**Kick-off: powered knee exoskeleton for gait laboratories**

Gait and rehabilitation laboratories want a portable powered exoskeleton that helps both knees in walking, on stairs and in squats. They run their own control code on it, lend it to many test subjects, and repair it with one technician. We plan 50 a year.

What it must do:
- Each knee: 20 N m in short peaks, 6.6 N m continuously, up to 1,500 deg/s, through 0 to 140 degrees.
- Unpowered, the knee must turn with less than 1 N m, so that subjects walk naturally.
- Measure the torque delivered at each knee, to 30 N m either way.
- 42 V battery supply; 1.5 hours of walking. Each battery pack must stay under 100 Wh, so that it can fly.
- 3.5 kg complete.
- At most 550 mm wide as worn, to pass between parallel bars.
- The subject can sit on an ordinary chair in it.
- Fits hip girths of 820 to 900 mm, and thigh lengths that differ by 25 mm.
- A latching emergency stop to ISO 13850, in the wearer's reach. It must work even while a moving knee feeds power back.
- Used indoors at 10 to 35 °C, with sweat and the odd shower between buildings.
- The technician can take a motor out, or change a sensor lead, without cutting or soldering.

Cost: aim for 6,000 euros in parts and labour for each complete unit. At this volume, tooling has to be paid back by a few hundred pieces at most.

We are a small robotics firm. In house or close by we have composites lay-up, printing in several plastics, sheet-metal work, CNC turning and milling, electronics assembly, vacuum forming and a sewing room. Suppliers offer gear cutting, castings, mouldings, grinding, heat treatment and surface finishing.

---

**What 20 N m does to a leg**

The torque has to come out as pushes on soft flesh. With the middle of the shin support 146 mm below the knee, 20 N m is 20 / 0.146 = 137 N there. The thigh holds the frame at two heights, 97 and 262 mm above the knee. The upper one carries 137 × (146 + 97) / (262 − 97) = 202 N, and the lower one 137 + 202 = 339 N. These three forces, in both directions, size the frame.

**Motor at the knee, with little gearing**

Motors at the waist would lighten the legs. On a pulley of 40 mm radius, though, 20 N m pulls a cable with 500 N, and 180 degrees of bends at a friction of 0.1 lose about a quarter of it. That spoils the free-turning knee. The motors go on the knees.

A small motor with 50:1 gearing would be light, but the wearer feels rotor inertia times the ratio squared: 2,500 times, against 36 times at 6:1. No gearing at all needs six times the motor, about 1 kg of stator and magnets in each leg.

I choose a bought frameless outer-rotor motor, 81 mm across the stator with an 8 mm stack, and one planetary stage of 6:1 inside its bore. It gives 3.3 N m peak, 1.1 N m rated and 1,500 rpm. At the knee that is 19.8 N m, 6.6 N m and 1,500 deg/s before losses. The actuator is 100 mm across and 37 mm long, which keeps the width down.

**Gears and bearings**

A sun of 20 teeth, three planets of 40 and a ring of 100, at module 0.5, give the 6:1. With losses the motor must give 3.51 N m at the peak, so each sun mesh carries 3.51 / 0.005 / 3 = 234 N. On 6 mm of face that bends a tooth by about 234 / (6 × 0.5 × 0.32) = 244 MPa, so sun and planets are case-hardened 16MnCr5, hobbed, with ground journals and bores. The ring is 42CrMo4, bonded into its holder with three pins behind the bond.

The shin force acts near the leg's middle, 89.5 mm inboard of the output bearing, and tilts it by 137 × 0.0895 = 12 N m. One crossed-roller bearing, 50 x 61 x 5 mm, takes tilt and radial load in 5 mm of length. Its moment rating has to be confirmed with the supplier.

**One strut, outside the leg**

A second strut inside each leg would end the twisting, but it adds weight, and stands where the knees pass each other in walking. One outer strut it is, and the cuffs become cantilevers.

The upper band feels 202 N × 95.5 mm = 19.3 N m at the strut. In 5 mm 6061, 50 mm tall with two M4 holes across it, that is 110 MPa, under half of yield; but the force reverses, so fatigue at the holes has still to be worked out. It narrows to 28 mm toward its tip, where the moment has fallen.

The lower cuff brings 23 N m to the knee plate. On a 25 mm strut its screws could stand only some 13 mm apart and would pull 1.8 kN a row. So the plate grows a wing forward, the rows stand 33 mm apart, and each takes 0.7 kN.

Knee plate, struts and shank link are milled 7075. The two struts overlap on holes at 10 mm pitch and give 30 mm of length.

**Letting the shank find its own angle**

Legs are not straight in front view, so a free hinge 77 mm below the knee lets the shin tilt 15 degrees each way. The shin force bends it in two planes, by 137 × 0.069 = 9.5 N m in each and 13.4 N m together. On polymer bushes 19 mm apart that is 700 N, or 13 MPa on 6 × 9 mm. The 5.95 mm stainless pin sees about 160 MPa. The link's square end meets the fork's floor as the stop.

**Measuring torque, and getting the wire out**

Motor current would read gear friction as torque. Instead, a 7075 disc between carrier and shank link carries gauges on four spokes, each 3.2 × 5.5 mm. At 40 N m a spoke carries 40 / 0.020 / 4 = 500 N, a mean shear of 28 MPa.

The gauges turn with the shank, so their lead needs 140 degrees of freedom. A loop in the open would snag; the lead lies as a one-layer clock spring in a closed printed cassette behind the sensor. It plugs in at both ends.

**End stops without a pinch point**

A lug on the sensor runs in a closed track, whose roof the link passes flat. Polyurethane bumpers, 7 × 7 × 10 mm, stand half a degree outside 0 and 140 degrees. They are sized for the rotor's energy, an estimated 1.3 J. Off the body, rotor and shank together may bring 3.3 J, so the driver starts braking 10 degrees ahead, over which 20 N m takes up 20 × 0.175 = 3.5 J. That is too close for an estimate, and after an emergency stop nothing brakes: bumpers and lug must be sized anew for the whole 3.3 J.

**Shells for a hundred legs a year**

Injection moulds for cuffs and shin shells would not pay back at 50 or 100 pieces a year. They are printed in PETG, and this is where the cost aim decides. Printing is weaker across its layers, so the shell lies keel up and the cuff stands on its edge; the bending then runs along the beads. M4 tee nuts set from behind spread the screws' pull. Knee plate, struts, cuff and band each serve either leg, most of them by being turned over, which halves their variety. Foam pads and webbing are cut flat, then sewn or bonded.

**Power on the belt**

Two bought 22.2 V, 1.3 Ah packs in series hold 58 Wh. Charging to 4.1 V a cell leaves a tenth free for braking energy. The remaining 52 Wh allow 35 W on average for 1.5 hours. The printed box hangs behind, its top 50 mm below the belt's middle, to stay off a seat. Its sockets face down.

The stop button sits on the right hip and has two normally closed contacts. One cuts both motor rails. The other silences the command bus, and a driver without commands floats its bridge after 10 ms. Cutting the rails alone would leave a braking knee feeding its own driver.

Each leg has a 6 mm lead for power and commands and a 2 mm sensor lead. Both run through a belt loop and down the strut, with slack for its adjustment.

**Building and servicing it**

The output bearing and the gear set go into the housing first, then the motor as a unit, held by six screws from the nose. The phase wires end in a plug that the driver board seats on. To reach those screws, the technician takes off link, stop housing, sensor and cassette. The wire clip's screws lie under the knee plate, so the actuator comes off the plate too. With cover, board, rear housing and wire clip off as well, the motor lifts out. The rotor is pressed on while the sun's nose stands on an anvil, so no ball bearing carries that force. Each leg is finished aside, then hung on the belt by a side strap, with an elastic strap in front.

**Check against the brief**

- Peak torque: just missed at the motor's rated peak, 19.8 N m before losses. If the gears take 3% and drag 0.4 N m, the motor must give (20 + 0.4) / 6 / 0.97 = 3.51 N m, so I set the driver's limit to 14.9 A instead of 14. Until the motor's supplier agrees to that, the need stays missed; the torque is to be tested.
- Continuous torque: missed at the motor's rating, 6.6 N m before losses; so the driver lets the motor run at (6.6 + 0.4) / 6 / 0.97 = 1.20 N m instead of 1.1. That makes a fifth more heat, and until a test at 35 °C shows that the motor bears it, the need stays missed.
- Speed: 1,500 deg/s by the motor's rating, but missed together with 20 N m: that takes 20 × 26.2 = 524 W, and a leg's rail gives 42 × 12 = 504 W before losses. Rail and fuse must carry more, unless the buyer never needs both at once; lesser loads to be tested.
- Range: met, 0 to 140 degrees. Beyond about 140 the hinge plate would press the soft rear pad aside. There a control error could crush the thigh, so the stop allows no more than the brief asks. Its bumper gives some 5 degrees more under the rotor's energy; the pressure on the thigh is to be tested there.
- Unpowered drag: estimated at 0.4 N m in steady turning, to which a swing adds the rotor's inertia; to be tested.
- Torque measurement: met by range, 40 N m; accuracy to be tested.
- Supply: met, 44.4 V nominal and 42 V under load; once the cells fall below 3.5 V each, the packs give less. Running time: to be tested.
- Packs: met, 29 Wh each.
- Mass: missed. I expect about 4.2 kg. Nearly solid cuffs and shells are the price of printing them. The change of material below should save part of the excess; can the buyer accept the rest?
- Width: met, about 480 mm over the leads' bows.
- Sitting: to be tested. The box reaches 63 mm behind the belt's pad and keeps the subject off a backrest; is that acceptable to the buyer?
- Fit: met, 790 to 930 mm of girth and 30 mm of thigh length. Cuffs and shells come in one size.
- Emergency stop: latching and two-channel; conformity and stopping to be tested. The pod behind the button is black, and must be yellow. The risk of losing all help in mid-squat must be assessed.
- Temperature, sweat and showers: to be tested. Joints are sealed, but I claim no ingress rating, and the output bearing has only a greased labyrinth. Knee plate, struts, strap swivels, links and hinge plates are still bare 7075, and must be anodised.
- Service: met, neither job needs cutting or soldering. The motor comes out with screws, plugs and some sealant to peel. The sensor lead is held to the strut by tape, which peels, and by a releasable tie; a plain one would have to be cut.
- Cost: not costed. A bought motor and parts shared by both legs serve it; laying up cuffs and shells works against it. Parts, labour and the payback of the lay-up moulds must be added up before release.

The thinnest margin is in the PETG. I estimate 24 to 25 MPa at the tee nuts' recesses, where the print breaks at about 35. So 20 N m stays a brief peak. Even so, 35 / 25 = 1.4 is too thin where a break on the stairs can mean a fall: cuffs and shells must be laid up in carbon fibre, with walls and cost worked out anew, and with a glass ply against the aluminium, which carbon and sweat would corrode.

The model that follows still has them printed, and is not for release until they are laid up. A laid-up cuff and shell must first be loaded to failure.

design.py (build123d, millimetres) builds the pieces and their assembly, and ends with product, the parts list, where each made piece names the folder of its shop programs. Its other words: bodies: what moves as one, the first standing still; joins: how the copies of a body hold; joints: a tree, each at 0 in the pose drawn; stops: copies that meet at the end of a range; couples: gears, screws, belts and cables; cables: drawn only; order: each copy with the way it comes from, and how far; show: about six seconds of the product at work; stands: false if it is held, hung or bolted down; mounted: what a wall, door or bench holds; slings: cloth or cord fast to two bodies; yearly: how many are made in a year; spec: the ratings, loads, sizes and flows of such a product; drives: what moves each axis. Part 1 of 5:

FILE: design.py
"""Portable powered knee exoskeleton: two driven knees hung from one waist belt."""

from collections import namedtuple
from math import acos, asin, atan2, copysign, cos, degrees, hypot, pi, radians, sin, sqrt, tan

from build123d import *


# ---------------------------------------------------------------- skeleton
# On a leg, x runs outward from its centre line, -y forward and z up from the knee axis.
KNEE_HEIGHT, LEG_OFFSET = 255, 95
SWIVEL_Z, BELT_Z = 305, 510  # the belt lies on the hip crests, as worn
HINGE_X, HINGE_Z = 69, -77
KNEE_RANGE, HINGE_TILT = 140, 15
HIP_BACK, HIP_FORWARD = 20, 65  # travel of the strap swivel
SIDES = (1, -1)  # the wearer's left leg, then the right
AXIS = [(0, 0)]

# ---------------------------------------------------------------- fits and fasteners
LEAD_IN, PILOT_PLAY, PIN_SLIP, BEARING_PRESS, BOND_GAP = 0.3, 0.04, 0.02, 0.01, 0.04  # pilots are finished to H7/g6
LIGHT_PRESS = 0.02  # an m6 dowel in an H7 hole reamed this much under grips by 0.012 to 0.032
CLAMP_GAP = 0.1  # left under a flange, so that its screws squeeze even the narrowest bearing
CLEARANCE = {2.5: 2.9, 3: 3.4, 4: 4.5, 5: 5.5}  # ISO 273, medium
PITCH = {2.5: 0.45, 3: 0.5, 4: 0.7, 5: 0.8}  # ISO 261, coarse
BUTTON_HEAD = {2.5: (4.7, 1.5), 3: (5.7, 2), 4: (7.6, 2.5), 5: (9.5, 3)}  # ISO 7380: head, key
SUNK_HEAD = 2.24  # ISO 10642: head over shank
INSERT_D, INSERT_LENGTH = 4, 4  # heat-set, M3
TEE_BARREL, TEE_FLANGE, TEE_LENGTH = 5.5, (11, 1), 9  # M4 tee nut: set from behind, its flange bears what the screw pulls

# ---------------------------------------------------------------- actuator
# Its own z runs outward along the knee axis from the output face, and its own x points up.
ACTUATOR_X, ACTUATOR_D, ACTUATOR_LENGTH = 86, 100, 37
BODY_D, BODY_FRONT, BODY_BACK = 92.4, 4, 22
BODY_BORE, BODY_FLOOR = 88.8, 8.5
NOSE_D, LIP_D = 74, 58
SPIGOT_D, SPIGOT_DEPTH = 90.6, 1
RIBS, RIB_WIDTH, RIB_BLEND = 8, 5.2, 3.5
RIB_R = (ACTUATOR_D - RIB_WIDTH) / 2
TOP_RIB_SPREAD, RIB_THREAD = 8, 6  # the top rib is wider and hides the phase wires
RIB_SCREW_ANGLES = range(360 // RIBS, 360, 360 // RIBS)  # none in the top rib, over which the plug slides out
RIB_ANGLES = [-TOP_RIB_SPREAD, TOP_RIB_SPREAD, *RIB_SCREW_ANGLES]
WIRE_SLOT_WIDTH, WIRE_SLOT_R, WIRE_SLOT_FLOOR, WIRE_GROOVE, WIRE_WINDOW_R = 14.4, 48.8, 7.5, 1.5, 24.5  # the phase wires' way round the rotor
PHASE_WIRE_D, PHASE_WIRE_ROOM, PHASE_BEND = 1.3, 1.4, 4  # insulated with PTFE
CLIP_WIDTH, CLIP_CHANNEL, CLIP_WALL, CLIP_BLEND, CLIP_TIP, CLIP_OUTSIDE = 13, 4.2, 0.6, 1.6, 26.2, 48.5  # the metal guide that keeps them off the rotor
CLIP_THREAD, CLIP_SCREWS = 5.5, [((BODY_BORE / 2 + CLIP_OUTSIDE) / 2, side * (CLIP_WIDTH + CLIP_CHANNEL) / 4) for side in SIDES]  # from the mounting face
PHASE_WIRE_R, PHASE_WIRE_FRONT = WIRE_SLOT_R - 1.1, WIRE_SLOT_FLOOR + PHASE_WIRE_ROOM / 2
MOUNT_R, MOUNT_ANGLES = 42.5, (55, 110, 165, 195, 250, 305)  # six M3 on 85 mm, clear of the stop housing's feet
FACE_RELIEF, NOSE_RELIEF, RELIEF_DEPTH = 5.5, 3.5, 3.3  # widths and depth of the lightening slots
FLANGE_INSIDE, FLANGE_BACK = 25.2, 27.5
PHASE_WIRE_BACK = FLANGE_INSIDE + WIRE_GROOVE - PHASE_WIRE_ROOM / 2
PARTITION_BACK, PARTITION_BORE = FLANGE_INSIDE + 1, 23  # a floor between the rotor and the board's wires
DOME_D, DOME_WALL, DOME_TOP, DOME_SEAM, DOME_EDGE = 70, 2.4, 1, 33, 1
SEAM_GAP, SKIRT_WALL = 0.2, 0.6  # the cover's skirt shields the seal, and stays clear of the dome so that the screws always squeeze it
COVER_SEAL_CORD = 1.5  # O-ring 65 x 1.5 round the board's edge; dome and cover squeeze it by a fifth, to the board's thickness
COVER_SCREW_R, COVER_ANGLES, COVER_BOSS_D = 29, (45, 135, 225, 315), 6.4

# Bearings: bore, outside, width, outside of the inner ring, bore of the outer ring, and how deep the shields or rollers lie
Bearing = namedtuple("Bearing", "bore outside width inner outer recess", defaults=[0.3])
OUTPUT_BEARING = Bearing(50, 61, 5, 54.6, 56.4, 1.2)  # CRBT505A crossed roller, open
FRONT_BEARING = Bearing(4, 9, 4, 5.6, 5.8)  # 684
REAR_BEARING = Bearing(8, 12, 3.5, 9.4, 9.6)  # MR128ZZ
OUTPUT_BEARING_Z, FRONT_BEARING_Z, REAR_BEARING_Z = 1, 3.5, 15.8
OUTPUT_BEARING_BACK = OUTPUT_BEARING_Z + OUTPUT_BEARING.width
FLANGE_FLOOR = OUTPUT_BEARING_BACK - CLAMP_GAP
ROTOR_FLOAT = 0.2  # between the sun's shoulder and the front bearing; it takes up the stack's tolerances
FRONT_SEAT_R, REAR_SEAT_R = ((bearing.outside - BEARING_PRESS) / 2 for bearing in (FRONT_BEARING, REAR_BEARING))

# Planetary stage, 6:1
MODULE, PRESSURE_ANGLE, BACKLASH = 0.5, 20, 0.03
SUN_TEETH, PLANET_TEETH, PLANETS = 20, 40, 3
RING_TEETH = SUN_TEETH + 2 * PLANET_TEETH
RATIO = 1 + RING_TEETH / SUN_TEETH
ORBIT_R = MODULE * (SUN_TEETH + PLANET_TEETH) / 2
PLANET_ANGLES = range(0, 360, 360 // PLANETS)
GEAR_Z, GEAR_WIDTH = 8.5, 6
RING_SEAT_D = 54.6  # the ring slides in, and is bonded with retaining compound
RING_BACK, RING_COLLAR_BORE = 18, 51.6  # a plain collar behind the teeth
RING_PIN_D, RING_PIN_LENGTH, RING_PIN_Z, RING_PIN_ANGLES = 2, 6, 16.2, (60, 180, 300)  # they back up the bond against the ring's 18 N m
RING_SLOT = RING_PIN_D + 0.2  # open to the back, so that the ring slides over its pins
PIN_D, PIN_LENGTH, PIN_Z = 4, 14, 4
CAGE_D, CAGE_LENGTH, PLANET_HUB_D = 7, 7, 10  # K4x7x7 needle cage
NEEDLE_ALLOWANCE = 0.02  # ground to H6 this much over, the planet runs on an m6 pin with 0.008 to 0.025 of play
PLANET_BORE = CAGE_D + NEEDLE_ALLOWANCE
THRUST_D, THRUST_THICK, END_FLOAT = 9, 0.5, 0.1

# Carrier, cap and clamp washer
CARRIER_FACE, CARRIER_NOSE_D, CARRIER_SHOULDER_D = -3, 34, 53
CARRIER_FLOOR = FRONT_BEARING_Z + FRONT_BEARING.width
PLANET_Z = CARRIER_FLOOR + THRUST_THICK + END_FLOAT
POST_TOP = PLANET_Z + CAGE_LENGTH + END_FLOAT + THRUST_THICK
POST_OUTER_R, POST_INNER_R, PLANET_ROOM_R = 22, 13.5, 12.5
POST_SCREW_R, POST_THREAD = 18, 5
POST_ANGLES = [a + 180 / PLANETS for a in PLANET_ANGLES]
OUTPUT_PILOT_D, OUTPUT_PILOT_FLOOR = 16, 2
ANVIL_WAY_D = 7  # a sleeve reaches the front bearing's inner ring through the pilot as the sun goes in; in use, the bearing's shields and the sensor's spigot shut the way
OUTPUT_SCREW_R, OUTPUT_ANGLES, OUTPUT_DOWEL_ANGLE = 12.5, range(30, 360, 60), 60  # six M4 on 25 mm
OUTPUT_DOWEL_D, OUTPUT_DOWEL_LENGTH = 3, 8
CAP_THICK, CAP_BORE = 2.5, 20
CLAMP_D, CLAMP_THICK, CLAMP_SCREW_R = 61, 2, 21.5
CLAMP_RELIEF, LABYRINTH_GAP = 0.3, 0.25  # the washer's stepped rim runs in and over the housing's lip: a labyrinth, packed with grease
CLAMP_ANGLES = [a + b for a in PLANET_ANGLES for b in (-20, 20)]

# Ring holder
HOLDER_FLANGE_D, HOLDER_FLANGE_BACK, HOLDER_SHOULDER_D = 76, 8.3, 61.6
HOLDER_SCREW_R, HOLDER_ANGLES = 33.8, range(30, 360, 60)  # the screws go in from the nose, so that the whole motor lifts out
HOLDER_STUD_D, HOLDER_STUD_FRONT, STUD_PLAY = 5, 4.2, 0.1  # tapped studs, which also key the holder to the housing
HOLDER_ROOM_D, HOLDER_FLOOR, HOLDER_WALL, HOLDER_BOSS_D = 53, 18.8, 1.2, 15  # the boss of the rotor's bearing reaches into the carrier's cap

# Frameless outer-rotor motor, size 8108
STATOR_D, STATOR_BORE, STATOR_Z, STATOR_STACK, STATOR_SLOTS = 81, 60, 11.5, 8, 36
COIL_INNER_R, COIL_OUTER_R, COIL_WIDTH, COIL_OVERHANG = 33, 39.3, 4.8, 2.3
YOKE_D, YOKE_BORE, YOKE_FRONT, YOKE_BACK = 87.6, 85.2, 11, 22.4
MAGNETS, MAGNET_BORE, MAGNET_WIDTH = 42, 82, 5.2

# Rotor hub and encoder magnet
HUB_RIM_FRONT, HUB_RIM_BORE, HUB_DISC_BACK = 20.4, 82.6, 24
HUB_BOSS_D, HUB_BOSS_FRONT, HUB_BOSS_BACK, HUB_PRESS = 14, 20.6, 30.5, 0.03  # the press grips over 6.5, and alone holds 5.5 N m when warm
SPOKES, SPOKE_WIDTH, SPOKE_INNER_R, SPOKE_OUTER_R, SPOKE_BLEND = 6, 5, 14, 39.5, 3.5
SUN_END, SUN_LEAD = 28.4, 1  # a cone at its end lets the hub find the key before the press begins
KEY_SIZE, KEY_LENGTH, KEYSEAT_DEPTH, KEYWAY_R = 2, 8, 1.2, 5.6  # DIN 6885, 2 x 2: 160 MPa on its flank at the motor's peak
KEY_FLOOR, KEY_Z = REAR_BEARING.bore / 2 - KEYSEAT_DEPTH, SUN_END - KEY_LENGTH / 2
SENSE_MAGNET_D, SENSE_MAGNET_THICK = 6, 2.5

# Driver board, in its own x and y; its parts face the rotor
DRIVER_D, DRIVER_THICK = 65, 1.2
DRIVER_POWER_AT = (DOME_D / 2, 0)  # mouth of the socket, flush with the dome
PHASE_AT, PHASE_PITCH = (4.6, -16), 5.08
PHASE_PADS = [(PHASE_AT[0], PHASE_AT[1] - k * PHASE_PITCH) for k in (-1, 0, 1)]
PHASE_BODY, PHASE_SOCKET_HEIGHT, PHASE_PIN = (4.4, 3 * PHASE_PITCH), 2.5, (1.5, 3.6)  # the board plugs onto the motor as it is seated
PHASE_PEGS = [(-2.5, 1.5), (5, 2)]  # place along the plug, and diameter: unequal, so that it stands only one way
THERMAL_PAD_D, THERMAL_PAD_THICK = 50, 2  # the cover squeezes it by a tenth

# Plugs: width, height, length of the socket, length of the plug's grip, and whether it latches
Plug = namedtuple("Plug", "width height socket grip latch", defaults=[False])
XT30, XT60 = Plug(14.5, 5.4, 9, 20), Plug(15.5, 8.2, 16, 8)  # the XT30 is the 2+2 kind, with two pins for CAN
MICROFIT_4, MICROFIT_2 = Plug(10.2, 7.4, 9.9, 16, True), Plug(7.2, 7.4, 9.9, 12, True)
JST_SH = Plug(6, 2.9, 4.2, 2)  # four ways at 1 mm
LATCH_WIDTH, LATCH_HEIGHT, LATCH_NOSE = 3.4, 2.4, 4
BARREL = Plug(10, 9, 13, 0)  # for the charger's 5.5 x 2.1 plug
PORT_WIDTH = XT30.width + 0.2  # the socket fills the port, and silicone seals the gap
Legs = namedtuple("Legs", "back pitch hole aside")  # of a socket, behind its mouth
XT30_LEGS, XT60_LEGS = Legs(13.1, 5, 1.9, 2), Legs(16.35, 7.2, 2.7, 0)
MICROFIT_PEG_BACK, MICROFIT_PEG_D = 4.6, 3
BARREL_LEGS = [(0, 12, 3), (0, 6, 2.3), (0, 3, 1.6), (-4.5, 5, 2.5), (4.5, 5, 2.5)]  # aside, behind its mouth, and hole
LEG_LEAD_D, STOP_LEAD_D = 6, 3

# ---------------------------------------------------------------- torque sensor and shank link, on the actuator's z
SENSOR_D, SENSOR_FRONT, SENSOR_BACK = 60, -15, -6
SENSOR_RIM_BORE, SENSOR_HUB_D, SENSOR_WEB_FRONT, SENSOR_SPIGOT = 47, 33, -11.5, 1.5
LUG_R, LUG_FRONT, LUG_SPAN, LUG_BLEND = 37.5, -13, 16, 1.6  # a lug on the rim, in line with the link, is all that meets the stops
BEAMS, BEAM_WIDTH, BEAM_BLEND = 4, 3.2, 1.6  # the gauged spokes
GAUGE_SIZE, GAUGE_GRID = (3.4, 2.6, 0.1), (2, 1, 0.1)  # grids at +45 and -45 degrees, spoke by spoke, read the shear: 1.6 mV/V at 40 N m
GAUGE_R, GAUGE_ANGLES = (SENSOR_HUB_D + SENSOR_RIM_BORE) / 4, range(180 // BEAMS, 360, 360 // BEAMS)
POTTING_OVER, BRIDGE_WIRE_D, BRIDGE_HOLE_D, BRIDGE_HOLE_X = 1, 0.4, 2.5, -5.2  # silicone fills the windows, and covers the gauges and their tabs
SENSOR_LEAD_D, LEAD_PINCH, LEAD_BEND, PLUG_ROOM_D = 2, 0.2, 6.5, 13  # the carrier pinches the lead in a groove of the hub, ahead of its plug
SENSOR_LEAD_Z = CARRIER_FACE - (SENSOR_LEAD_D - LEAD_PINCH) / 2
PLUG_ROOM_FLOOR = SENSOR_LEAD_Z - JST_SH.height / 2

# Behind the sensor the lead lies as a clock spring, one layer deep, in a closed cassette
CASSETTE_D, CASSETTE_BORE, CASSETTE_FLOOR = 78.6, 34.8, 0.9
CASSETTE_ROOM_D, CASSETTE_WALL, CASSETTE_HEIGHT, CASSETTE_OUTLET = 59, 2, 3.6, 2.6
SPIRAL_R, SPIRAL_HUB_R, SPIRAL_START = 28.3, 17.8, 120
GROOVE_TURN = degrees(asin(LEAD_BEND / (SPIRAL_HUB_R - LEAD_BEND)))  # ahead of its stem, the groove leaves the spiral
SPIRAL_END = 2 * 360 - GROOVE_TURN
SPIRAL = [(SPIRAL_START, SPIRAL_R), (SPIRAL_START + 360, 26.2), (SPIRAL_START + 450, 25), (SPIRAL_END - 10, SPIRAL_HUB_R), (SPIRAL_END, SPIRAL_HUB_R)]  # 255 long, with 25 degrees to spare on a straight knee, and 45 in its deepest bend
LEAD_CLIP_OUT, LEAD_CLIP_REACH, LEAD_CLIP_WIDTH, LEAD_CLIP_WALL, CASSETTE_EAR = 31, 5, 6, 0.5, 9  # the clip holds the lead on the spiral's tangent, and its screw the cassette's ear

LINK_SCREW_R, LINK_ANGLES = (SENSOR_D + SENSOR_RIM_BORE) / 4, range(0, 360, 60)
LINK_HEAD_THICK, LINK_NECK_WIDTH, LINK_NECK_THICK, LINK_BLEND = 8, 28, 12, 6.5
LINK_FRONT = SENSOR_FRONT - LINK_HEAD_THICK
LINK_STEP_R, LINK_SPIGOT, LINK_POCKET_D, LINK_FLOOR = 40.5, 1, 43, 2
LINK_RELIEF_AT, LINK_RELIEF_SIZE = -56, (24, 19)
KNEE_PAD_D, KNEE_PAD_THICK = 32, 8

# ---------------------------------------------------------------- thigh frame
PLATE_THICK, PLATE_TOP, PLATE_BLEND = 6, 142, 12
WING_FRONT, WING_BLEND, WING_WINDOW = 47, 6.5, (26, 47)  # a wing runs forward under the lower cuff, and takes its bending
PLATE_X = ACTUATOR_X + BODY_FRONT - PLATE_THICK
STRUT_WIDTH, STRUT_CORNER, LOWER_THICK, UPPER_THICK = 25, 5, 8, 6
LOWER_X = PLATE_X + PLATE_THICK
UPPER_X = LOWER_X + LOWER_THICK
LOWER_BOTTOM, LOWER_TOP, UPPER_BOTTOM = 52, 224, 156
LAP_SCREWS = (60, 134)
STRUT_POCKET, STRUT_POCKET_DEPTH = (32, 18), 6.5  # lightens the lower strut where it lies on the knee plate
LENGTH_HOLES = range(165, 216, 10)  # the strut lengthens by up to 30, with its two screws still 20 apart
LENGTH_SCREWS = (LENGTH_HOLES[0], LENGTH_HOLES[-1])

# Stop housing: a closed track round the sensor's lug, with a bumper at each end. Its own x points at the middle of its opening
STOP_D, STOP_TRACK_D, STOP_BORE, STOP_HEIGHT, STOP_ROOF, STOP_OPENING = 78.8, 76.4, 61, 12.6, 1.2, 60
STOP_FOOT, STOP_FOOT_ANGLES, STOP_BLEND, CASSETTE_PLAY = 4.6, (45, 67, 82), 3, 0.25  # each foot runs out into the wall, along the link's way
STOP_CORNER_D, STOP_CORNER_AT = 3.2, (1.2, 1)  # a drilled relief, so far from wall and seat, takes each bumper's corner
STOP_R, STOP_PIN_ANGLE, STOP_SCREW_ANGLE, STOP_PIN_D, STOP_PIN_LENGTH = 44.5, 51.5, 61, 4, 10  # an M4 and a dowel in each foot
BUMPER_SIDE, BUMPER_AT, BUMPER_SPAN = 7, 34, 17  # 95 Shore A, 10 long: it takes the rotor's 1.3 J in 5 degrees, at 29 N m, which is 4.8 N m on the sun
BUMPER_LENGTH = 2 * BUMPER_AT * tan(radians(BUMPER_SPAN / 2))
STOP_OVERRUN = 0.5  # degrees outside each end of the range
STOP_MIDDLE = KNEE_RANGE / 2  # on the knee plate, from straight up toward the front
STOP_SEAT = 180 - KNEE_RANGE / 2 - STOP_OVERRUN - LUG_SPAN / 2 - BUMPER_SPAN

# Strap swivel: its own x points up from the pivot
BUSH_BORE, BUSH_D, BUSH_LENGTH, BUSH_FLANGE_D, BUSH_FLANGE = 6, 8, 10, 12, 1  # GFM-0608-10
SHOULDER_LENGTH, SHOULDER_THREAD, SHOULDER_HEAD = 10.1, 6, (10, 4.5)  # shoulder screw 6 x 10; its thread ends flush with the strut
SWIVEL_X = UPPER_X + UPPER_THICK + BUSH_FLANGE
SWIVEL_THICK, SWIVEL_R, EYE_THICK = 8.8, 19.5, 5.5
EYE_STEP, EYE_SLOT_AT, EYE_SLOT_SIZE, EYE_TOP, EYE_WIDTH = 11, 18.5, (5.5, 27), 26.5, 37
EYE_BAR_AT = (EYE_SLOT_AT + EYE_SLOT_SIZE[0] / 2 + EYE_TOP) / 2
SWIVEL_STOP_R, SWIVEL_PIN_D, SWIVEL_PIN_LENGTH, SWIVEL_SLOT = 14, 4, 16, 4.5
SWIVEL_SWING = HIP_BACK + HIP_FORWARD - degrees((SWIVEL_SLOT - SWIVEL_PIN_D) / SWIVEL_STOP_R)  # between the centres of the slot's ends
SWIVEL_PIN_ANGLE = 180 + (HIP_FORWARD - HIP_BACK) / 2

# ---------------------------------------------------------------- shank hinge, about its pin
KNUCKLE_R = LINK_NECK_THICK / 2
FORK_FLOOR = -KNUCKLE_R * (cos(radians(HINGE_TILT)) + sin(radians(HINGE_TILT)))  # the link's corners stop on it
FORK_GAP = LINK_NECK_WIDTH + 2 * BUSH_FLANGE + 0.2
FORK_WIDTH, EAR_THICK, EAR_TOP = 14, 7, 7
FORK_BACK = FORK_GAP / 2 + EAR_THICK
HINGE_PLATE_WIDTH, HINGE_PLATE_HEIGHT, HINGE_PLATE_THICK, HINGE_PLATE_Y, FORK_BLEND = 45, 37, 5, -54, 4.2
BEAM_POCKET, BEAM_POCKET_Y, BEAM_POCKET_DEPTH = (8, 62), -18, 7  # lightens the fork's beam from below
SHELL_SCREWS = [(x, z) for x in (-28.5, -16) for z in (-10, 10)]
HINGE_PIN_D, HINGE_PIN_SEAT_D, HINGE_PIN_HEAD, CENTRE_HOLE = 5.95, BUSH_BORE + LIGHT_PRESS, (9, 2), 1.5
CLIP_GROOVE_D, CLIP_GROOVE, CLIP_D, E_CLIP_THICK = 5, 0.8, 11, 0.7  # DIN 6799, size 5

# ---------------------------------------------------------------- cuffs, shell and soft goods
# Each follows a path round wheels (x, y, radius): a positive radius turns left, and 0 is an end.
STRAP_WIDTH, STRAP_THICK, LAP_GAP = 20, 1.5, 0.1
STRAP_ROOM = STRAP_WIDTH + 2
STRAP_LAP = 80  # degrees that a leg strap's ends lap to each side of the rear: 140 to 160 mm
FACET = 25  # the flats of belt and thigh wrap that carry the elastic strap face out by this angle

CUFF_Z, CUFF_HEIGHT, CUFF_SEAT = 97, 60, 4.5
CUFF_MEDIAL, CUFF_LATERAL = (16.5, -4, 62), (31, -24, 42)  # its inner face
CUFF_OUTSIDE = [(16.5, -8, 66), (34, -22, 56.5)]  # the wall grows from 4 at the tip to 17 at the wing, where 340 N bend it by 20 N m
CUFF_RIDGE, CUFF_RIDGE_HEIGHT = 2, 38  # a raised frame round the strap
CUFF_TIP_HEIGHT, CUFF_TAPER = 28, 36
CUFF_REAR = -1  # it ends here, clear of the tilted hinge in the deepest bend
CUFF_TIP, CUFF_SLOTS, CUFF_RIDGE_START = 282, (300, 45), 290  # headings of the path there
CUFF_SLOT_SIZE = (8, 25)  # with round ends, which spare the loaded wall a notch
TIP_ROUND = 1.5
CUFF_SCREWS, WING_SCREWS = ([(y, z) for z in (-21, 21)] for y in (-8, -41))  # the front row stands where the wall is thick
CUFF_ROWS = ((CUFF_SCREWS, 10), (WING_SCREWS, 12))  # each row, and the wall under its tee nuts' flanges
THIGH_REAR = [(26.4, 20, 45), (-0.5, 20, 45)]
REAR_PAD_HEIGHT, STIFFENER_THICK = 80, 1  # behind the thigh a stiffened pad spreads the strap's pull: 14 kPa at rated torque, 43 at peak
CUFF_PAD_HEIGHT, CUFF_PAD_THICK = 86, 5

WRAP_Z, WRAP_HEIGHT, WRAP_THICK, FLAP_THICK = 246, 92, 1.5, 2
STITCH_ROWS, STITCH_COLUMNS, STITCH_WIDTH, STITCH_DEPTH = (-38, -13, 13, 38), (7, 12, -5), 0.6, 0.3  # the flap's seams; a negative place counts from its far end
WRAP_FRONT_R, WRAP_FACET, WRAP_SIDE = 58, 30, 89.5
WRAP_REAR, WRAP_MEDIAL_REAR = (19.5, 14, 70), (-12, 8, 76)  # its outer face
BAND_Z, BAND_HEIGHT, BAND_WALL = 262, 50, 5  # rolled aluminium: 200 N bend it by 19 N m at the strut, and open it by 4 mm
BAND_TAPER, BAND_TIP_HEIGHT = (45, 140), 28  # it narrows over this stretch, as the bending falls
BAND_BEND = 40  # behind the strut it turns in to the wrap, and is bonded to it from there on
BAND_SCREWS = [(y, z) for y in (-6.5, 6.5) for z in (-17, 17)]
WRAP_SCREW_X, WRAP_SCREW_LENGTH, WRAP_SCREW_HEAD = -6, 6, (10, 1.5)  # a flat screw under the pad holds the wrap near the band's tip, where the thigh would peel it off
THIGH_PAD_Z, THIGH_PAD_HEIGHT, THIGH_PAD_THICK = 255, 160, 5

SHIN_R, SHIN_FLAT, SHIN_Y, SHIN_WRAP_THICK = 51, 3, -1, 4  # outer face of the shin wrap
CALF_R, CALF_UPPER_Y, CALF_LOWER_Y = 38, 24, 9  # the wrap closes behind the calf
SHIN_TOP, SHIN_BOTTOM, TAB_TOP, TAB_GAP = -22, -KNEE_HEIGHT, -73, (-153, -183)
SHIN_STRAPS = ((-113, 45, 5.5), (-198, 36, 3))  # height, heading at the slots, and wall under the strap
SHELL_TOP, SHELL_BOTTOM, SHELL_WIDTHS, SHELL_CORNER = -56, -236, (109, 82), 24
SHELL_HEIGHTS = (SHELL_TOP, -90, -128, -190, SHELL_BOTTOM)
SHELL_WALLS = {1: (3.5, 7, 7, 3.4, 2.4), 0: (4, 7.5, 7.5, 5, 4), -1: (2.4, 4.5, 4.5, 3.2, 2.4)}  # at these heights: outer edge, keel, inner edge
SHELL_KEEL, SHELL_RIM, SHELL_LEDGE_Y = 2, 1.4, -60
SHELL_RIB = [(44.5, -42.5, -95, 23), (37.5, -37.5, -170, 3.5)]  # x, y, z and depth of a rib that carries the hinge's seat on down the outer edge
SHELL_RIB_WIDTH, SHELL_RIB_EDGE = 6, 0.8  # its edge is rounded where the upper strap's seat cuts it
SHELL_SLOTS, SLOT_MOUTH = (2, 5), 2  # so much of each strap's slot is cut square through the wall, and its mouth opened to the groove inside: no lip runs out thin
TEE_GAP = 7  # the wall between two tee nuts' recesses is opened so wide

BELT_WIDTH, BELT_THICK, BELT_PAD_HEIGHT, BELT_PAD_THICK = 50, 2, 70, 5
BELT_FRONT, BELT_REAR, BELT_SIDE = -107, 107, 160  # 880 round; the webbing slides on the pad's front ends, and sets 790 to 930
BELT_FRONT_R, BELT_HIP_R, BELT_REAR_R, BELT_FACET = 76, 64, 88, 36
BUCKLE_LENGTH, BUCKLE_HEIGHT, BUCKLE_THICK, BUCKLE_JOINT = 92, 60, 11, 12
BUCKLE_BAR_X, BUCKLE_BAR_D, BUCKLE_BAR_RISE = 33, 4.6, 2.5  # a ladder lock at each end: the webbing turns round this raised bar,
BUCKLE_NOSE_X, BUCKLE_NOSE_D = 44, 4  # and its loaded strand pinches the tail under this one
TAIL_KEEPER_HEADING, TAIL_FOLD_HEADING = 12, 20  # each tail is 95 long, and 70 at the widest girth; it folds back over its keeper
HANGER_WIDTH, HANGER_EYE_R = 25, 3.85
RING_WIRE, RING_WIDTH, RING_LEG, RING_HEIGHTS = 3, 29, 6, (27, -30)
KEEPER_WIDTH, LOOP_THICK, KEEPER_HEADINGS = 14, 1, (44, 135)
LEAD_LOOP_HEADING, LEAD_LOOP_Y, LEAD_LOOP_R = 110, -46, 4.6  # grips a leg's leads, so that no pull reaches the box's plugs
POD_HEADING, POD_D, POD_DEPTH, POD_WALL, POD_FLANGE = 72, 30, 19, 2, (32, 46)  # the stop button, in reach and in sight on the right hip
POD_STITCHES, POD_LEAD_Z, POD_FOOT = [(x, y) for x in (-12, -6, 0, 6, 12) for y in (-19.5, 19.5)], 4.5, 1.2
BUTTON_D, BUTTON_BEHIND, BUTTON_NUT, MUSHROOM_D, MUSHROOM_HEIGHT = 16, 12.6, (20, 4), 29, 20
BOX_STRAPS_X = (-44, -22, 22, 44)
TAPE_Z, TAPE_WIDTH, TAPE_THICK, TIE_Z, TIE_WIDTH = 188, 32, 0.5, 228, 4.8
COIL_X, COIL_R, COIL_ENDS = 117, 8, (150, 214)
IMU_SIZE = (36, 26, 11)

# ---------------------------------------------------------------- control box
# Its own x and y are right and up as its open side is seen; z runs from its floor to its lid.
BOX_WIDTH, BOX_HEIGHT, BOX_WALL, BOX_CORNER, BOX_TOP = 145, 75, 2, 4, BELT_Z - 50  # its straps are drawn up as worn, so that it clears a seat
BOX_DEPTH, BOX_FLOOR, BOX_BAR = 60, 2.5, 6
STRAP_WAY, STRAP_WAY_WALL = (STRAP_WIDTH + 1, 3.5, 2.6), 1.2  # each strap's way is walled off from the cells, and drains to the back
RIM_OUT, RIM_THICK = 1.5, 2.5
GASKET_WIDTH, GASKET_THICK, GASKET_GAP = 3, 3, 2  # the lid bears on its posts, and squeezes the foam by a third
LID_THICK, LID_LIP, LID_PLAY = 2, 7, 0.8  # a lip along each long edge stiffens the lid, and sheds the rain
SOCKET_SEAL = (92, 4, 16.5)  # a bead of sealant inside the lower wall, round the sockets and behind their latches
POST_D, LID_SCREWS = 8, [(x, y) for x in (-67, 67) for y in (-32, 32)]
PACK_SIZE, PACK_X, PACK_Y = (112, 30, 30), -5, 19.5
PACK_TAPE, PACK_RIB = (80, 14, 4), (117, 1.5, 30)
BOARD_SIZE, BOARD_THICK, BOARD_X, BOARD_Z = (100, 54), 1.6, -20, 40.5
BOARD_HOLES = [(-45.5, -21), (-45.5, 21), (-18, 0), (8, 0), (45, 0)]  # in the board's own x and y
BOARD_SLIDE, BOARD_POST_X = 2.3, -41  # it slides so far into the lower wall, and keeps clear of the lid's posts
TEENSY_AT, TEENSY_SIZE, TEENSY_STAND, TEENSY_ROWS = (-9, 16.5), (61, 18, 1.6), 8.5, 15.24
RADIO_AT, RADIO_SIZE = (-33, -4), (16, 18, 1.2)
BATTERY_AT = (52, 13.5)  # mouth of the XT60 socket, which is parted only for service, with the lid off
SOCKET_Y = -BOX_HEIGHT / 2  # the board reaches the lower wall, so that the plugs stand wholly outside
POWER_SOCKETS, SENSOR_SOCKETS = (-3.5, 15), (-19.5, 31)  # left leg, right leg: each leg's pair lies on its own side
CHARGE_SOCKET, STOP_SOCKET = -33.5, 43.5
SWITCH_BEZEL, ROCKER_HEIGHT, BOOT_WALL, BOOT_SQUEEZE = (21, 15, 2), 5, 0.6, 0.1  # a splash cap covers the rocker, and the bezel squeezes its lip on the box
SWITCH_AT, SWITCH_BODY, SWITCH_SOCKET = (-14, 44), (19, 12.7, 11), (BOARD_SIZE[0] / 2, -18)


# ================================================================ plane geometry
def polar(r, angle, centre=(0, 0)):
    return (centre[0] + r * cos(radians(angle)), centre[1] + r * sin(radians(angle)))


def around(r, angles):
    return [polar(r, a) for a in angles]


def chamfered(profile):
    """The corners of a profile; a third number on a corner is its chamfer."""
    points = []
    for k, (r, z, *chamfer) in enumerate(profile):
        if not chamfer:
            points.append((r, z))
            continue
        for other in (profile[k - 1], profile[(k + 1) % len(profile)]):
            share = chamfer[0] / hypot(other[0] - r, other[1] - z)
            points.append((r + (other[0] - r) * share, z + (other[1] - z) * share))
    return points


def half_section(profile):
    """The sketch that a round piece is revolved from, given as (radius, z)."""
    with BuildSketch(Plane.XZ) as section:
        Polygon(*chamfered(profile), align=None)
    return section.sketch


def washer(bore, outside, seat, back):
    return [(bore / 2, seat, LEAD_IN), (outside / 2, seat, LEAD_IN), (outside / 2, back), (bore / 2, back)]


def discs(places, d, z):
    """Circles of one size at a height, to be extruded as holes or bosses."""
    with BuildSketch(Plane.XY.offset(z)) as sketch:
        with Locations(*places):
            Circle(d / 2)
    return sketch.sketch


def sector(first, last, r):
    """The corners of a fan about the origin that covers these angles out to a radius."""
    return [(0, 0), *around(2 * r, (first + (last - first) * k / 4 for k in range(5)))]


def corners_between(sketch, r0, r1):
    return [v for v in sketch.vertices() if r0 <= hypot(v.X, v.Y) <= r1]


def gear_corners(teeth, tip_r, root_r, thinner, turn=0):
    """For each involute tooth, three points up one flank and three down the other."""
    pitch_r, pressure = MODULE * teeth / 2, radians(PRESSURE_ANGLE)

    def half_angle(r):
        slope = acos(min(1, pitch_r * cos(pressure) / r))
        return degrees((pi * MODULE / 2 - thinner) / (2 * pitch_r) + tan(pressure) - pressure - tan(slope) + slope)

    radii = (root_r, pitch_r, tip_r)
    flanks = [(r, -half_angle(r)) for r in radii] + [(r, half_angle(r)) for r in reversed(radii)]
    return [[polar(r, turn + 360 * k / teeth + a) for r, a in flanks] for k in range(teeth)]


def gear_outline(corners, z):
    with BuildSketch(Plane.XY.offset(z)) as outline:
        edges = []
        for tooth, following in zip(corners, corners[1:] + corners[:1]):
            edges += [Edge.make_three_point_arc(*tooth[:3]), Edge.make_line(tooth[2], tooth[3]),
                      Edge.make_three_point_arc(*tooth[3:]), Edge.make_line(tooth[5], following[0])]
        add(Face(Wire(edges)))
    return outline.sketch


def spur_corners(teeth):
    pitch_r = MODULE * teeth / 2
    return gear_corners(teeth, pitch_r + MODULE, pitch_r - 1.25 * MODULE, BACKLASH)


def spoked_windows(count, width, inner_r, outer_r, blend, z, turn=0):
    with BuildSketch(Plane.XY.offset(z)) as windows:
        Circle(outer_r)
        Circle(inner_r, mode=Mode.SUBTRACT)
        with PolarLocations(outer_r / 2 + 1, count, turn):
            Rectangle(outer_r, width, mode=Mode.SUBTRACT)
        fillet(windows.vertices(), blend)
    return windows.sketch


def arched_slots(r, width, spans, z):
    """Slots along a circle; each span is (first angle, angle covered)."""
    with BuildSketch(Plane.XY.offset(z)) as slots:
        for start, size in spans:
            SlotArc(Edge.make_three_point_arc(*around(r, (start, start + size / 2, start + size))), width)
    return slots.sketch


# ================================================================ paths of bands
Run = namedtuple("Run", "x y heading length radius")  # a straight has radius 0
Band = namedtuple("Band", "wheels thick low high")  # an edge is a height, or rows of (distance along, height)
EDGE_BLEND = 9


def grown(wheel, by):
    return (wheel[0], wheel[1], wheel[2] + by)


def mirrored(wheel):
    return (-wheel[0], wheel[1], wheel[2])


def tangent_end(wheel, heading, run):
    """An end of a path, so far along the tangent that touches a wheel at that heading."""
    return (*polar(run, heading, polar(wheel[2], heading - 90, wheel)), 0)


def runs(wheels):
    """The straights and arcs of a path that is drawn tight round its wheels."""
    path = []
    for (x0, y0, r0), (x1, y1, r1) in zip(wheels, wheels[1:]):
        apart = hypot(x1 - x0, y1 - y0)
        heading = degrees(atan2(y1 - y0, x1 - x0) - asin((r1 - r0) / apart))
        if path:
            before = path[-1].heading
            turn = (heading - before) * copysign(1, r0) % 360
            path.append(Run(*polar(r0, before - 90, (x0, y0)), before, radians(turn) * abs(r0), r0))
        path.append(Run(*polar(r0, heading - 90, (x0, y0)), heading, sqrt(apart**2 - (r1 - r0) ** 2), 0))
    return path


def on_run(run, s, left=0):
    if not run.radius:
        return polar(left, run.heading + 90, polar(s, run.heading, run))
    return polar(run.radius - left, run.heading - 90 + degrees(s / run.radius), polar(run.radius, run.heading + 90, run))


def on_path(path, s, left=0):
    for run in path[:-1]:
        if s <= run.length:
            return on_run(run, s, left)
        s -= run.length
    return on_run(path[-1], s, left)


def length_of(wheels):
    return sum(run.length for run in runs(wheels))


def edge_height(edge, s):
    """The height of a band's edge: straight from row to row, with rounded corners."""
    if not isinstance(edge, list):
        return edge
    slopes = [(z1 - z0) / (s1 - s0) for (s0, z0), (s1, z1) in zip(edge, edge[1:])]
    height = edge[0][1] + slopes[0] * (s - edge[0][0])
    for (corner, _), before, after in zip(edge[1:], slopes, slopes[1:]):
        height += (after - before) * (max(s - corner, 0) + max(EDGE_BLEND - abs(s - corner), 0) ** 2 / (4 * EDGE_BLEND))
    return height


def even_band(wheels, thick, width, rows=None):
    """A band that is alike above and below its middle; rows give its half width along the way."""
    if rows is None:
        return Band(wheels, thick, -width / 2, width / 2)
    rows = [(s if s >= 0 else length_of(wheels) + s + 1, z) for s, z in rows]
    return Band(wheels, thick, [(s, -z) for s, z in rows], rows)


def path_edges(wheels, left=0):
    edges = []
    for run in runs(wheels):
        start, middle, end = (on_run(run, run.length * share, left) for share in (0, 0.5, 1))
        edges.append(Edge.make_three_point_arc(start, middle, end) if run.radius else Edge.make_line(start, end))
    return edges


def wall_section(inner, outer, z=0):
    """The face between two chains of edges that run the same way."""
    with BuildSketch(Plane.XY.offset(z)) as section:
        ends = [Edge.make_line(inner[0] @ 0, outer[0] @ 0), Edge.make_line(inner[-1] @ 1, outer[-1] @ 1)]
        add(Face(Wire.combine([*ends, *inner, *outer])[0]))
    return section.sketch


def band_section(wheels, thick, z):
    return wall_section(path_edges(wheels, thick / 2), path_edges(wheels, -thick / 2), z)


def band_solid(band):
    """A sheet that follows its path, with its shaped edges trimmed square to it."""
    path, length = runs(band.wheels), length_of(band.wheels)
    low, high = (way(z for _, z in edge) + past if isinstance(edge, list) else edge for edge, way, past in ((band.low, min, -1), (band.high, max, 1)))
    steps = max(round(length / 3), 90, *(round(2 * length / abs(run.radius)) for run in path if run.radius))
    stations = [-0.2 + (length + 0.4) * k / steps for k in range(steps + 1)]
    with BuildPart() as sheet:
        extrude(band_section(band.wheels, band.thick, low), high - low, dir=(0, 0, 1))
        for edge, way in ((band.low, -1), (band.high, 1)):
            if isinstance(edge, list):
                rails = [Edge.make_spline([(*on_path(path, s, side * (band.thick + LAP_GAP) / 2), edge_height(edge, s)) for s in stations], parameters=stations) for side in (1, -1)]
                add(Solid.extrude(Face.make_surface_from_curves(*rails), (0, 0, way * (high - low))), mode=Mode.SUBTRACT)
    return sheet.part


def open_path(wheels, out, start, end):
    """A path at a distance outside its wheels; start and end are (heading, straight run)."""
    wheels = [grown(w, out) for w in wheels]
    return [tangent_end(wheels[0], start[0], -start[1]), *wheels, tangent_end(wheels[-1], *end)]


def through_slot(wheel, seat, heading, way):
    """Two small wheels that take a strap through a cuff: outward for way 1, inward for -1."""
    bend, flat, half_slot = 3, 2, 3.5
    inner, outer = wheel[2] + STRAP_THICK / 2, wheel[2] + seat + STRAP_THICK / 2
    spread = way * degrees(half_slot / outer)
    pair = [(*polar(hypot(inner + bend, flat), heading - 90 - spread, wheel), -bend), (*polar(hypot(outer - bend, flat), heading - 90 + spread, wheel), bend)]
    return pair[::way]


def over_the_front(first, second, seat, slots):
    """A strap comes from under a cuff, crosses its front in a seat, and goes under again."""
    under, over = STRAP_THICK / 2, seat + STRAP_THICK / 2
    return [grown(first, under), *through_slot(first, seat, slots[0], 1), grown(first, over),
            grown(second, over), *through_slot(second, seat, slots[1], -1), grown(second, under)]


def closed_behind(front, lateral, medial):
    """A leg strap: its two ends lap right round the back of the leg, on hook and loop tape."""
    inner, outer = ([grown(wheel, out) for wheel in (lateral, medial)] for out in (STRAP_THICK / 2, 1.5 * STRAP_THICK + LAP_GAP))
    return even_band([tangent_end(inner[0], 180 - STRAP_LAP, -2), *inner, *front, *outer, tangent_end(outer[1], 180 + STRAP_LAP, 2)], STRAP_THICK, STRAP_WIDTH)


def strap_way(strap, first, second, seat, slots):
    """What a threaded strap takes out of a cuff: its slots, its grooves inside, and its seat across the front."""
    deep, front = 16, strap.wheels[3:-3]
    first, second = grown(first, seat + deep / 2), grown(second, seat + deep / 2)
    with BuildPart() as way:
        extrude(band_section([tangent_end(front[0], 270, -12), *front, tangent_end(front[-1], 90, 40)], STRAP_THICK + 0.4, 0), STRAP_ROOM / 2, both=True)
        extrude(band_section([tangent_end(first, slots[0], -1), first, second, tangent_end(second, slots[1], 1)], deep, 0), STRAP_ROOM / 2, both=True)
    return way.part


# Lower cuff, its pad and its strap
CUFF_INSIDE = CUFF_LATERAL[0] + CUFF_LATERAL[2]


def cuff_path(out, tip, tip_run, rear):
    medial, lateral = grown(CUFF_MEDIAL, out), grown(CUFF_LATERAL, out)
    return [tangent_end(medial, tip, -tip_run), medial, lateral, (CUFF_INSIDE + out, rear, 0)]


def cuff_outside(out, tip, tip_run):
    medial, lateral = (grown(wheel, out) for wheel in CUFF_OUTSIDE)
    return [tangent_end(medial, tip, -tip_run), medial, lateral, (lateral[0] + lateral[2], CUFF_REAR, 0)]


CUFF_FACES = [cuff_path(0, CUFF_TIP, 3, CUFF_REAR), cuff_outside(0, CUFF_TIP - 3, 3)]
CUFF_PAD = even_band(cuff_path(-CUFF_PAD_THICK / 2, 270, 14, -4), CUFF_PAD_THICK, CUFF_PAD_HEIGHT, [(0, 35), (14, CUFF_PAD_HEIGHT / 2), (120, CUFF_PAD_HEIGHT / 2), (-30, 34), (-1, 34)])
CUFF_STRAP = closed_behind(over_the_front(CUFF_MEDIAL, CUFF_LATERAL, CUFF_SEAT, CUFF_SLOTS), *THIGH_REAR)
# The rear pad and its stiffener narrow toward the strut, where the shank link passes in a deep bend.
PAD_STIFFENER = even_band(open_path(THIGH_REAR, -STIFFENER_THICK / 2, (132, 2), (260, 2)), STIFFENER_THICK, REAR_PAD_HEIGHT, [(0, 18), (26, REAR_PAD_HEIGHT / 2), (-20, REAR_PAD_HEIGHT / 2), (-1, 28)])
REAR_PAD = even_band(open_path(THIGH_REAR, -STIFFENER_THICK - CUFF_PAD_THICK / 2, (100, 2), (268, 2)), CUFF_PAD_THICK, REAR_PAD_HEIGHT,
                     [(0, 12), (14, 15), (46, CUFF_PAD_HEIGHT / 2), (-22, CUFF_PAD_HEIGHT / 2), (-1, 30)])

# Upper thigh: wrap, closing flap, stiff band and pad
WRAP_LATERAL = (WRAP_SIDE - WRAP_FRONT_R, -WRAP_REAR[1], WRAP_FRONT_R)
WRAP_FRONT = (*polar(-WRAP_FACET, FACET, WRAP_LATERAL), WRAP_FRONT_R)
WRAP_MEDIAL = (WRAP_MEDIAL_REAR[0], WRAP_FRONT[1] - WRAP_FRONT_R + WRAP_MEDIAL_REAR[2], WRAP_MEDIAL_REAR[2])
SEAM = (FACET, WRAP_FACET / 2 - 0.5)
THIGH_WRAP = even_band(open_path([WRAP_LATERAL, WRAP_REAR, WRAP_MEDIAL_REAR, WRAP_MEDIAL, WRAP_FRONT], -WRAP_THICK / 2, SEAM, SEAM), WRAP_THICK, WRAP_HEIGHT)
WRAP_FLAP = even_band(open_path([WRAP_FRONT, WRAP_LATERAL], FLAP_THICK / 2, (0, 16), (82, 6)), FLAP_THICK, WRAP_HEIGHT, [(0, 44), (8, 49), (-1, 43)])
WRAP_BACK = WRAP_REAR[1] + WRAP_REAR[2]
WRAP_HOLES = [(WRAP_SCREW_X, side * (BAND_Z - WRAP_Z)) for side in SIDES]  # the wrap serves both legs
BAND_SIDE = (UPPER_X - BAND_WALL - BAND_BEND, WRAP_REAR[1], BAND_BEND)
UPPER_BAND = even_band(open_path([BAND_SIDE, WRAP_REAR, WRAP_MEDIAL_REAR], BAND_WALL / 2, (90, WRAP_REAR[1] + STRUT_WIDTH / 2), (192, 4)), BAND_WALL, BAND_HEIGHT,
                       [(0, BAND_HEIGHT / 2), (BAND_TAPER[0], BAND_HEIGHT / 2), (BAND_TAPER[1], BAND_TIP_HEIGHT / 2), (-12, BAND_TIP_HEIGHT / 2), (-1, BAND_TIP_HEIGHT / 2 - 6)])
THIGH_PAD = even_band(open_path([WRAP_REAR, WRAP_MEDIAL_REAR], -WRAP_THICK - THIGH_PAD_THICK / 2, (90, 20), (200, 8)), THIGH_PAD_THICK, THIGH_PAD_HEIGHT, [(0, 42), (30, 55), (78, 76), (-32, THIGH_PAD_HEIGHT / 2), (-1, 52)])

# Shin wrap and straps
SHIN_LATERAL = (SHIN_FLAT, SHIN_Y, SHIN_R)
SHIN_MEDIAL = mirrored(SHIN_LATERAL)
CALVES = [(SHIN_FLAT + SHIN_R - CALF_R, y, CALF_R) for y in (CALF_UPPER_Y, CALF_LOWER_Y)]

def shin_tabs(calf, low, high):
    """Half of the shin wrap with one pair of closing tabs; the rows of its edges run from the front to one side."""
    under = (-calf[0], calf[1] - SHIN_WRAP_THICK - LAP_GAP, calf[2])
    lap = (180, 2 * calf[0] - 3)
    wheels = open_path([under, SHIN_MEDIAL, SHIN_LATERAL, calf], -SHIN_WRAP_THICK / 2, lap, lap)
    front = sum(run.length for run in runs(wheels)[:4]) + SHIN_FLAT
    return Band(wheels, SHIN_WRAP_THICK, *([(front - s, z) for s, z in rows[::-1]] + [(front + s, z) for s, z in rows] for rows in (low, high)))


SHIN_WRAP = [shin_tabs(CALVES[0], [(58, TAB_GAP[1]), (80, TAB_GAP[0]), (200, TAB_GAP[0])], [(22, SHIN_TOP), (80, -52), (116, TAB_TOP), (200, TAB_TOP)]),
             shin_tabs(CALVES[1], [(30, SHIN_BOTTOM), (80, SHIN_BOTTOM + 10), (200, SHIN_BOTTOM + 10)], [(58, TAB_GAP[0]), (80, TAB_GAP[1]), (200, TAB_GAP[1])])]
SHIN_STRAP = [closed_behind(over_the_front(SHIN_MEDIAL, SHIN_LATERAL, seat, (-slot, slot)), calf, mirrored(calf)) for (_, slot, seat), calf in zip(SHIN_STRAPS, CALVES)]

# Belt: its wheels give the face between pad and webbing
FACET_STEP = polar(BELT_FACET, FACET, polar(BELT_FRONT_R - BELT_HIP_R, FACET - 90))
BELT_A = (BELT_SIDE - BELT_HIP_R - FACET_STEP[0], BELT_FRONT + BELT_FRONT_R, BELT_FRONT_R)
BELT_B = (BELT_SIDE - BELT_HIP_R, BELT_A[1] + FACET_STEP[1], BELT_HIP_R)
BELT_C = (BELT_SIDE - BELT_REAR_R, BELT_REAR - BELT_REAR_R, BELT_REAR_R)
BELT_WHEELS = [BELT_A, BELT_B, BELT_C, mirrored(BELT_C), mirrored(BELT_B), mirrored(BELT_A)]
BELT_PAD = even_band(open_path(BELT_WHEELS, -BELT_PAD_THICK / 2, (4, 5), (356, 5)), BELT_PAD_THICK, BELT_PAD_HEIGHT, [(0, 27), (12, BELT_PAD_HEIGHT / 2), (-13, BELT_PAD_HEIGHT / 2), (-1, 27)])
TAIL_OUT = 2 * BELT_THICK + LAP_GAP  # the outer face of a tail that lies on the webbing
BUCKLE_Y = BELT_FRONT - TAIL_OUT - LAP_GAP - BUCKLE_NOSE_D / 2
UNDER_NOSE, ROUND_BAR = ((d + BELT_THICK) / 2 + LAP_GAP for d in (BUCKLE_NOSE_D, BUCKLE_BAR_D))
TAIL_FOLD = (*tangent_end(grown(BELT_A, TAIL_OUT + BELT_THICK), TAIL_FOLD_HEADING, 3)[:2], 1.5 * BELT_THICK)
OVER_KEEPER = (*tangent_end(grown(BELT_A, TAIL_OUT + 2 * BELT_THICK - 30), TAIL_KEEPER_HEADING, 0)[:2], 30)
TAIL = (BELT_A[0], BELT_A[1], -BELT_FRONT_R - TAIL_OUT + BELT_THICK / 2)
BELT_EYE = [(BUCKLE_LENGTH / 2 + 3, BELT_FRONT - TAIL_OUT - LAP_GAP - BELT_THICK / 2, 0), OVER_KEEPER, TAIL_FOLD, TAIL, (BUCKLE_NOSE_X, BUCKLE_Y, UNDER_NOSE),
            (BUCKLE_BAR_X, BUCKLE_Y - BUCKLE_BAR_RISE, -ROUND_BAR), (BUCKLE_NOSE_X, BUCKLE_Y, -UNDER_NOSE - BELT_THICK - LAP_GAP)]
BELT_WEBBING = even_band([*BELT_EYE, *(grown(w, BELT_THICK / 2) for w in BELT_WHEELS), *map(mirrored, BELT_EYE[::-1])], BELT_THICK, BELT_WIDTH)

# What hangs on the belt: x runs outward from the pad's face, y up from the belt's middle
ON_BELT, INSIDE_BELT = BELT_THICK + STRAP_THICK / 2, -BELT_PAD_THICK - STRAP_THICK / 2
OVER_THE_BELT = [(INSIDE_BELT, -30, 0), ((ON_BELT + INSIDE_BELT) / 2, BELT_PAD_HEIGHT / 2, (INSIDE_BELT - ON_BELT) / 2)]
RING_EYE_R = RING_WIRE / 2 + LAP_GAP
RING_X = BELT_THICK + LOOP_THICK + RING_EYE_R


def sewn_eye(start, bar, inner_r, tail):
    """A strap that comes down from a wheel, turns outward round a bar, and is sewn to itself above it."""
    eye, lap = (*bar, inner_r + STRAP_THICK / 2), STRAP_THICK + LAP_GAP
    down = runs([start, eye])[0]
    return [start, eye, (*on_run(down, down.length - 14, lap + 5), -5), (*on_run(down, down.length - tail, lap), 0)]


def keeper_band(over, foot):
    """A strap that is sewn to the pad at both ends, and bridges webbing of this thickness."""
    half = [(STRAP_THICK / 2, -BELT_PAD_HEIGHT / 2, 0), (STRAP_THICK / 2 + 2.5, -BELT_WIDTH / 2 - foot, -2.5), (over + STRAP_THICK / 2 - 2.5, -BELT_WIDTH / 2 - 0.5, 2.5)]
    return even_band([*half, *((x, -y, r) for x, y, r in half[::-1])], STRAP_THICK, KEEPER_WIDTH)


KEEPER, TAIL_KEEPER = keeper_band(BELT_THICK, 5), keeper_band(TAIL_OUT, 6.5)
SWIVEL_BAR = (LEG_OFFSET + SWIVEL_X + EYE_THICK / 2 - BELT_SIDE, SWIVEL_Z + EYE_BAR_AT - BELT_Z)
SIDE_STRAP = even_band([*OVER_THE_BELT, *sewn_eye((ON_BELT + 20, -BELT_WIDTH / 2, 20), SWIVEL_BAR, HANGER_EYE_R, 48)], STRAP_THICK, HANGER_WIDTH)
LEAD_LOOP_X = ON_BELT + STRAP_THICK / 2 + LEAD_LOOP_R
LEAD_LOOP = even_band(sewn_eye((ON_BELT, BELT_WIDTH / 2, 0), (LEAD_LOOP_X, LEAD_LOOP_Y), LEAD_LOOP_R, 44), STRAP_THICK, KEEPER_WIDTH)
CROWN_Y = RING_HEIGHTS[1] + RING_LEG + sqrt(((RING_WIDTH - RING_WIRE) / 2) ** 2 - 6**2) + RING_WIRE / 2  # under the lower ring's bow
LOOP_R, LOOP_BACK = RING_EYE_R + LOOP_THICK / 2, BELT_THICK + LOOP_THICK / 2
STITCHED = [(LOOP_BACK + LOOP_THICK + LAP_GAP + 4, y, -4) for y in (CROWN_Y + 8, RING_HEIGHTS[0] - 8)]  # flat between the two rings
RING_LOOP = even_band([(LOOP_BACK, 8, 0), (RING_X, CROWN_Y, LOOP_R), *STITCHED, (RING_X, RING_HEIGHTS[0], LOOP_R), (LOOP_BACK, 8.3, 0)],
                      LOOP_THICK, HANGER_WIDTH, [(0, 9), (8, 6), (34, 6), (46, 11.5), (-1, 11.5)])
BOX_EYE_R = 1.8
BOX_BACK = BELT_THICK - BOX_EYE_R - BOX_FLOOR / 2
BOX_STRAP = even_band([*OVER_THE_BELT, (BELT_THICK - BOX_EYE_R, BOX_TOP - BOX_BAR + 1.2 - BELT_Z, -BOX_EYE_R - STRAP_THICK / 2),
                       (INSIDE_BELT - STRAP_THICK - LAP_GAP + 20, -34, -20), (INSIDE_BELT - STRAP_THICK - LAP_GAP, 5, 0)], STRAP_THICK, STRAP_WIDTH)

# Elastic strap from the lower ring to the thigh flap
BELT_FACET_AT = tangent_end(BELT_A, FACET, BELT_FACET / 2)
FLAP_AT = tangent_end(grown(WRAP_FRONT, FLAP_THICK), FACET, WRAP_FACET / 2)
TO_FLAP = (LEG_OFFSET + FLAP_AT[0] - BELT_FACET_AT[0], FLAP_AT[1] - BELT_FACET_AT[1])
FLAP_OUT, FLAP_ASIDE = (TO_FLAP[0] * cos(radians(a)) + TO_FLAP[1] * sin(radians(a)) for a in (FACET - 90, FACET))
FLAP_TOP = WRAP_Z + WRAP_HEIGHT / 2 - BELT_Z
UNDER_RING = RING_X - RING_EYE_R - STRAP_THICK / 2
ELASTIC_PATH = [(UNDER_RING + STRAP_THICK + LAP_GAP, RING_HEIGHTS[1] - 22, 0), (UNDER_RING + STRAP_THICK + LAP_GAP + 5, RING_HEIGHTS[1] - 10, -5),
                (RING_X, RING_HEIGHTS[1], RING_EYE_R + STRAP_THICK / 2), (UNDER_RING - 12, RING_HEIGHTS[1] - 24, -12),
                (FLAP_OUT + STRAP_THICK / 2 + 12, FLAP_TOP + 2, 12), (FLAP_OUT + STRAP_THICK / 2, FLAP_TOP - 34, 0)]
ELASTIC_SLANT = [(0, 0), (56, 0), (length_of(ELASTIC_PATH) - 30, -FLAP_ASIDE), (length_of(ELASTIC_PATH), -FLAP_ASIDE)]
ELASTIC_STRAP = Band(ELASTIC_PATH, STRAP_THICK, *([(s, z + side * (HANGER_WIDTH - 2) / 2) for s, z in ELASTIC_SLANT] for side in (-1, 1)))

# Tape and tie that hold the leads to the strut
STRUT_OUTSIDE = UPPER_X + UPPER_THICK
TIED_SENSOR_LEAD, TIED_LEG_LEAD = (STRUT_OUTSIDE + 2, 16.5), (STRUT_OUTSIDE - 2, 15.6)


def round_the_strut(inner_x, wheels, thick):
    r = 0.45 + thick / 2
    near = [(inner_x + 0.3, side * (STRUT_WIDTH / 2 - 0.3), r) for side in (1, -1)]
    return [(inner_x + 0.3 - r, -0.3, 0), near[1], (STRUT_OUTSIDE - 0.3, near[1][1], r), *wheels, near[0], (inner_x + 0.3 - r, 0.3, 0)]


CABLE_TAPE = even_band(round_the_strut(LOWER_X, [(COIL_X + COIL_R, -4.5, 2), (COIL_X + COIL_R, 4.5, 2), (STRUT_OUTSIDE - 0.3, STRUT_WIDTH / 2 - 0.3, 0.45 + TAPE_THICK / 2)], TAPE_THICK), TAPE_THICK, TAPE_WIDTH)
CABLE_TIE = even_band(round_the_strut(UPPER_X, [(*TIED_SENSOR_LEAD, SENSOR_LEAD_D / 2 + 0.5), (*TIED_LEG_LEAD, LEG_LEAD_D / 2 + 0.5)], 0.8), 0.8, TIE_WIDTH)
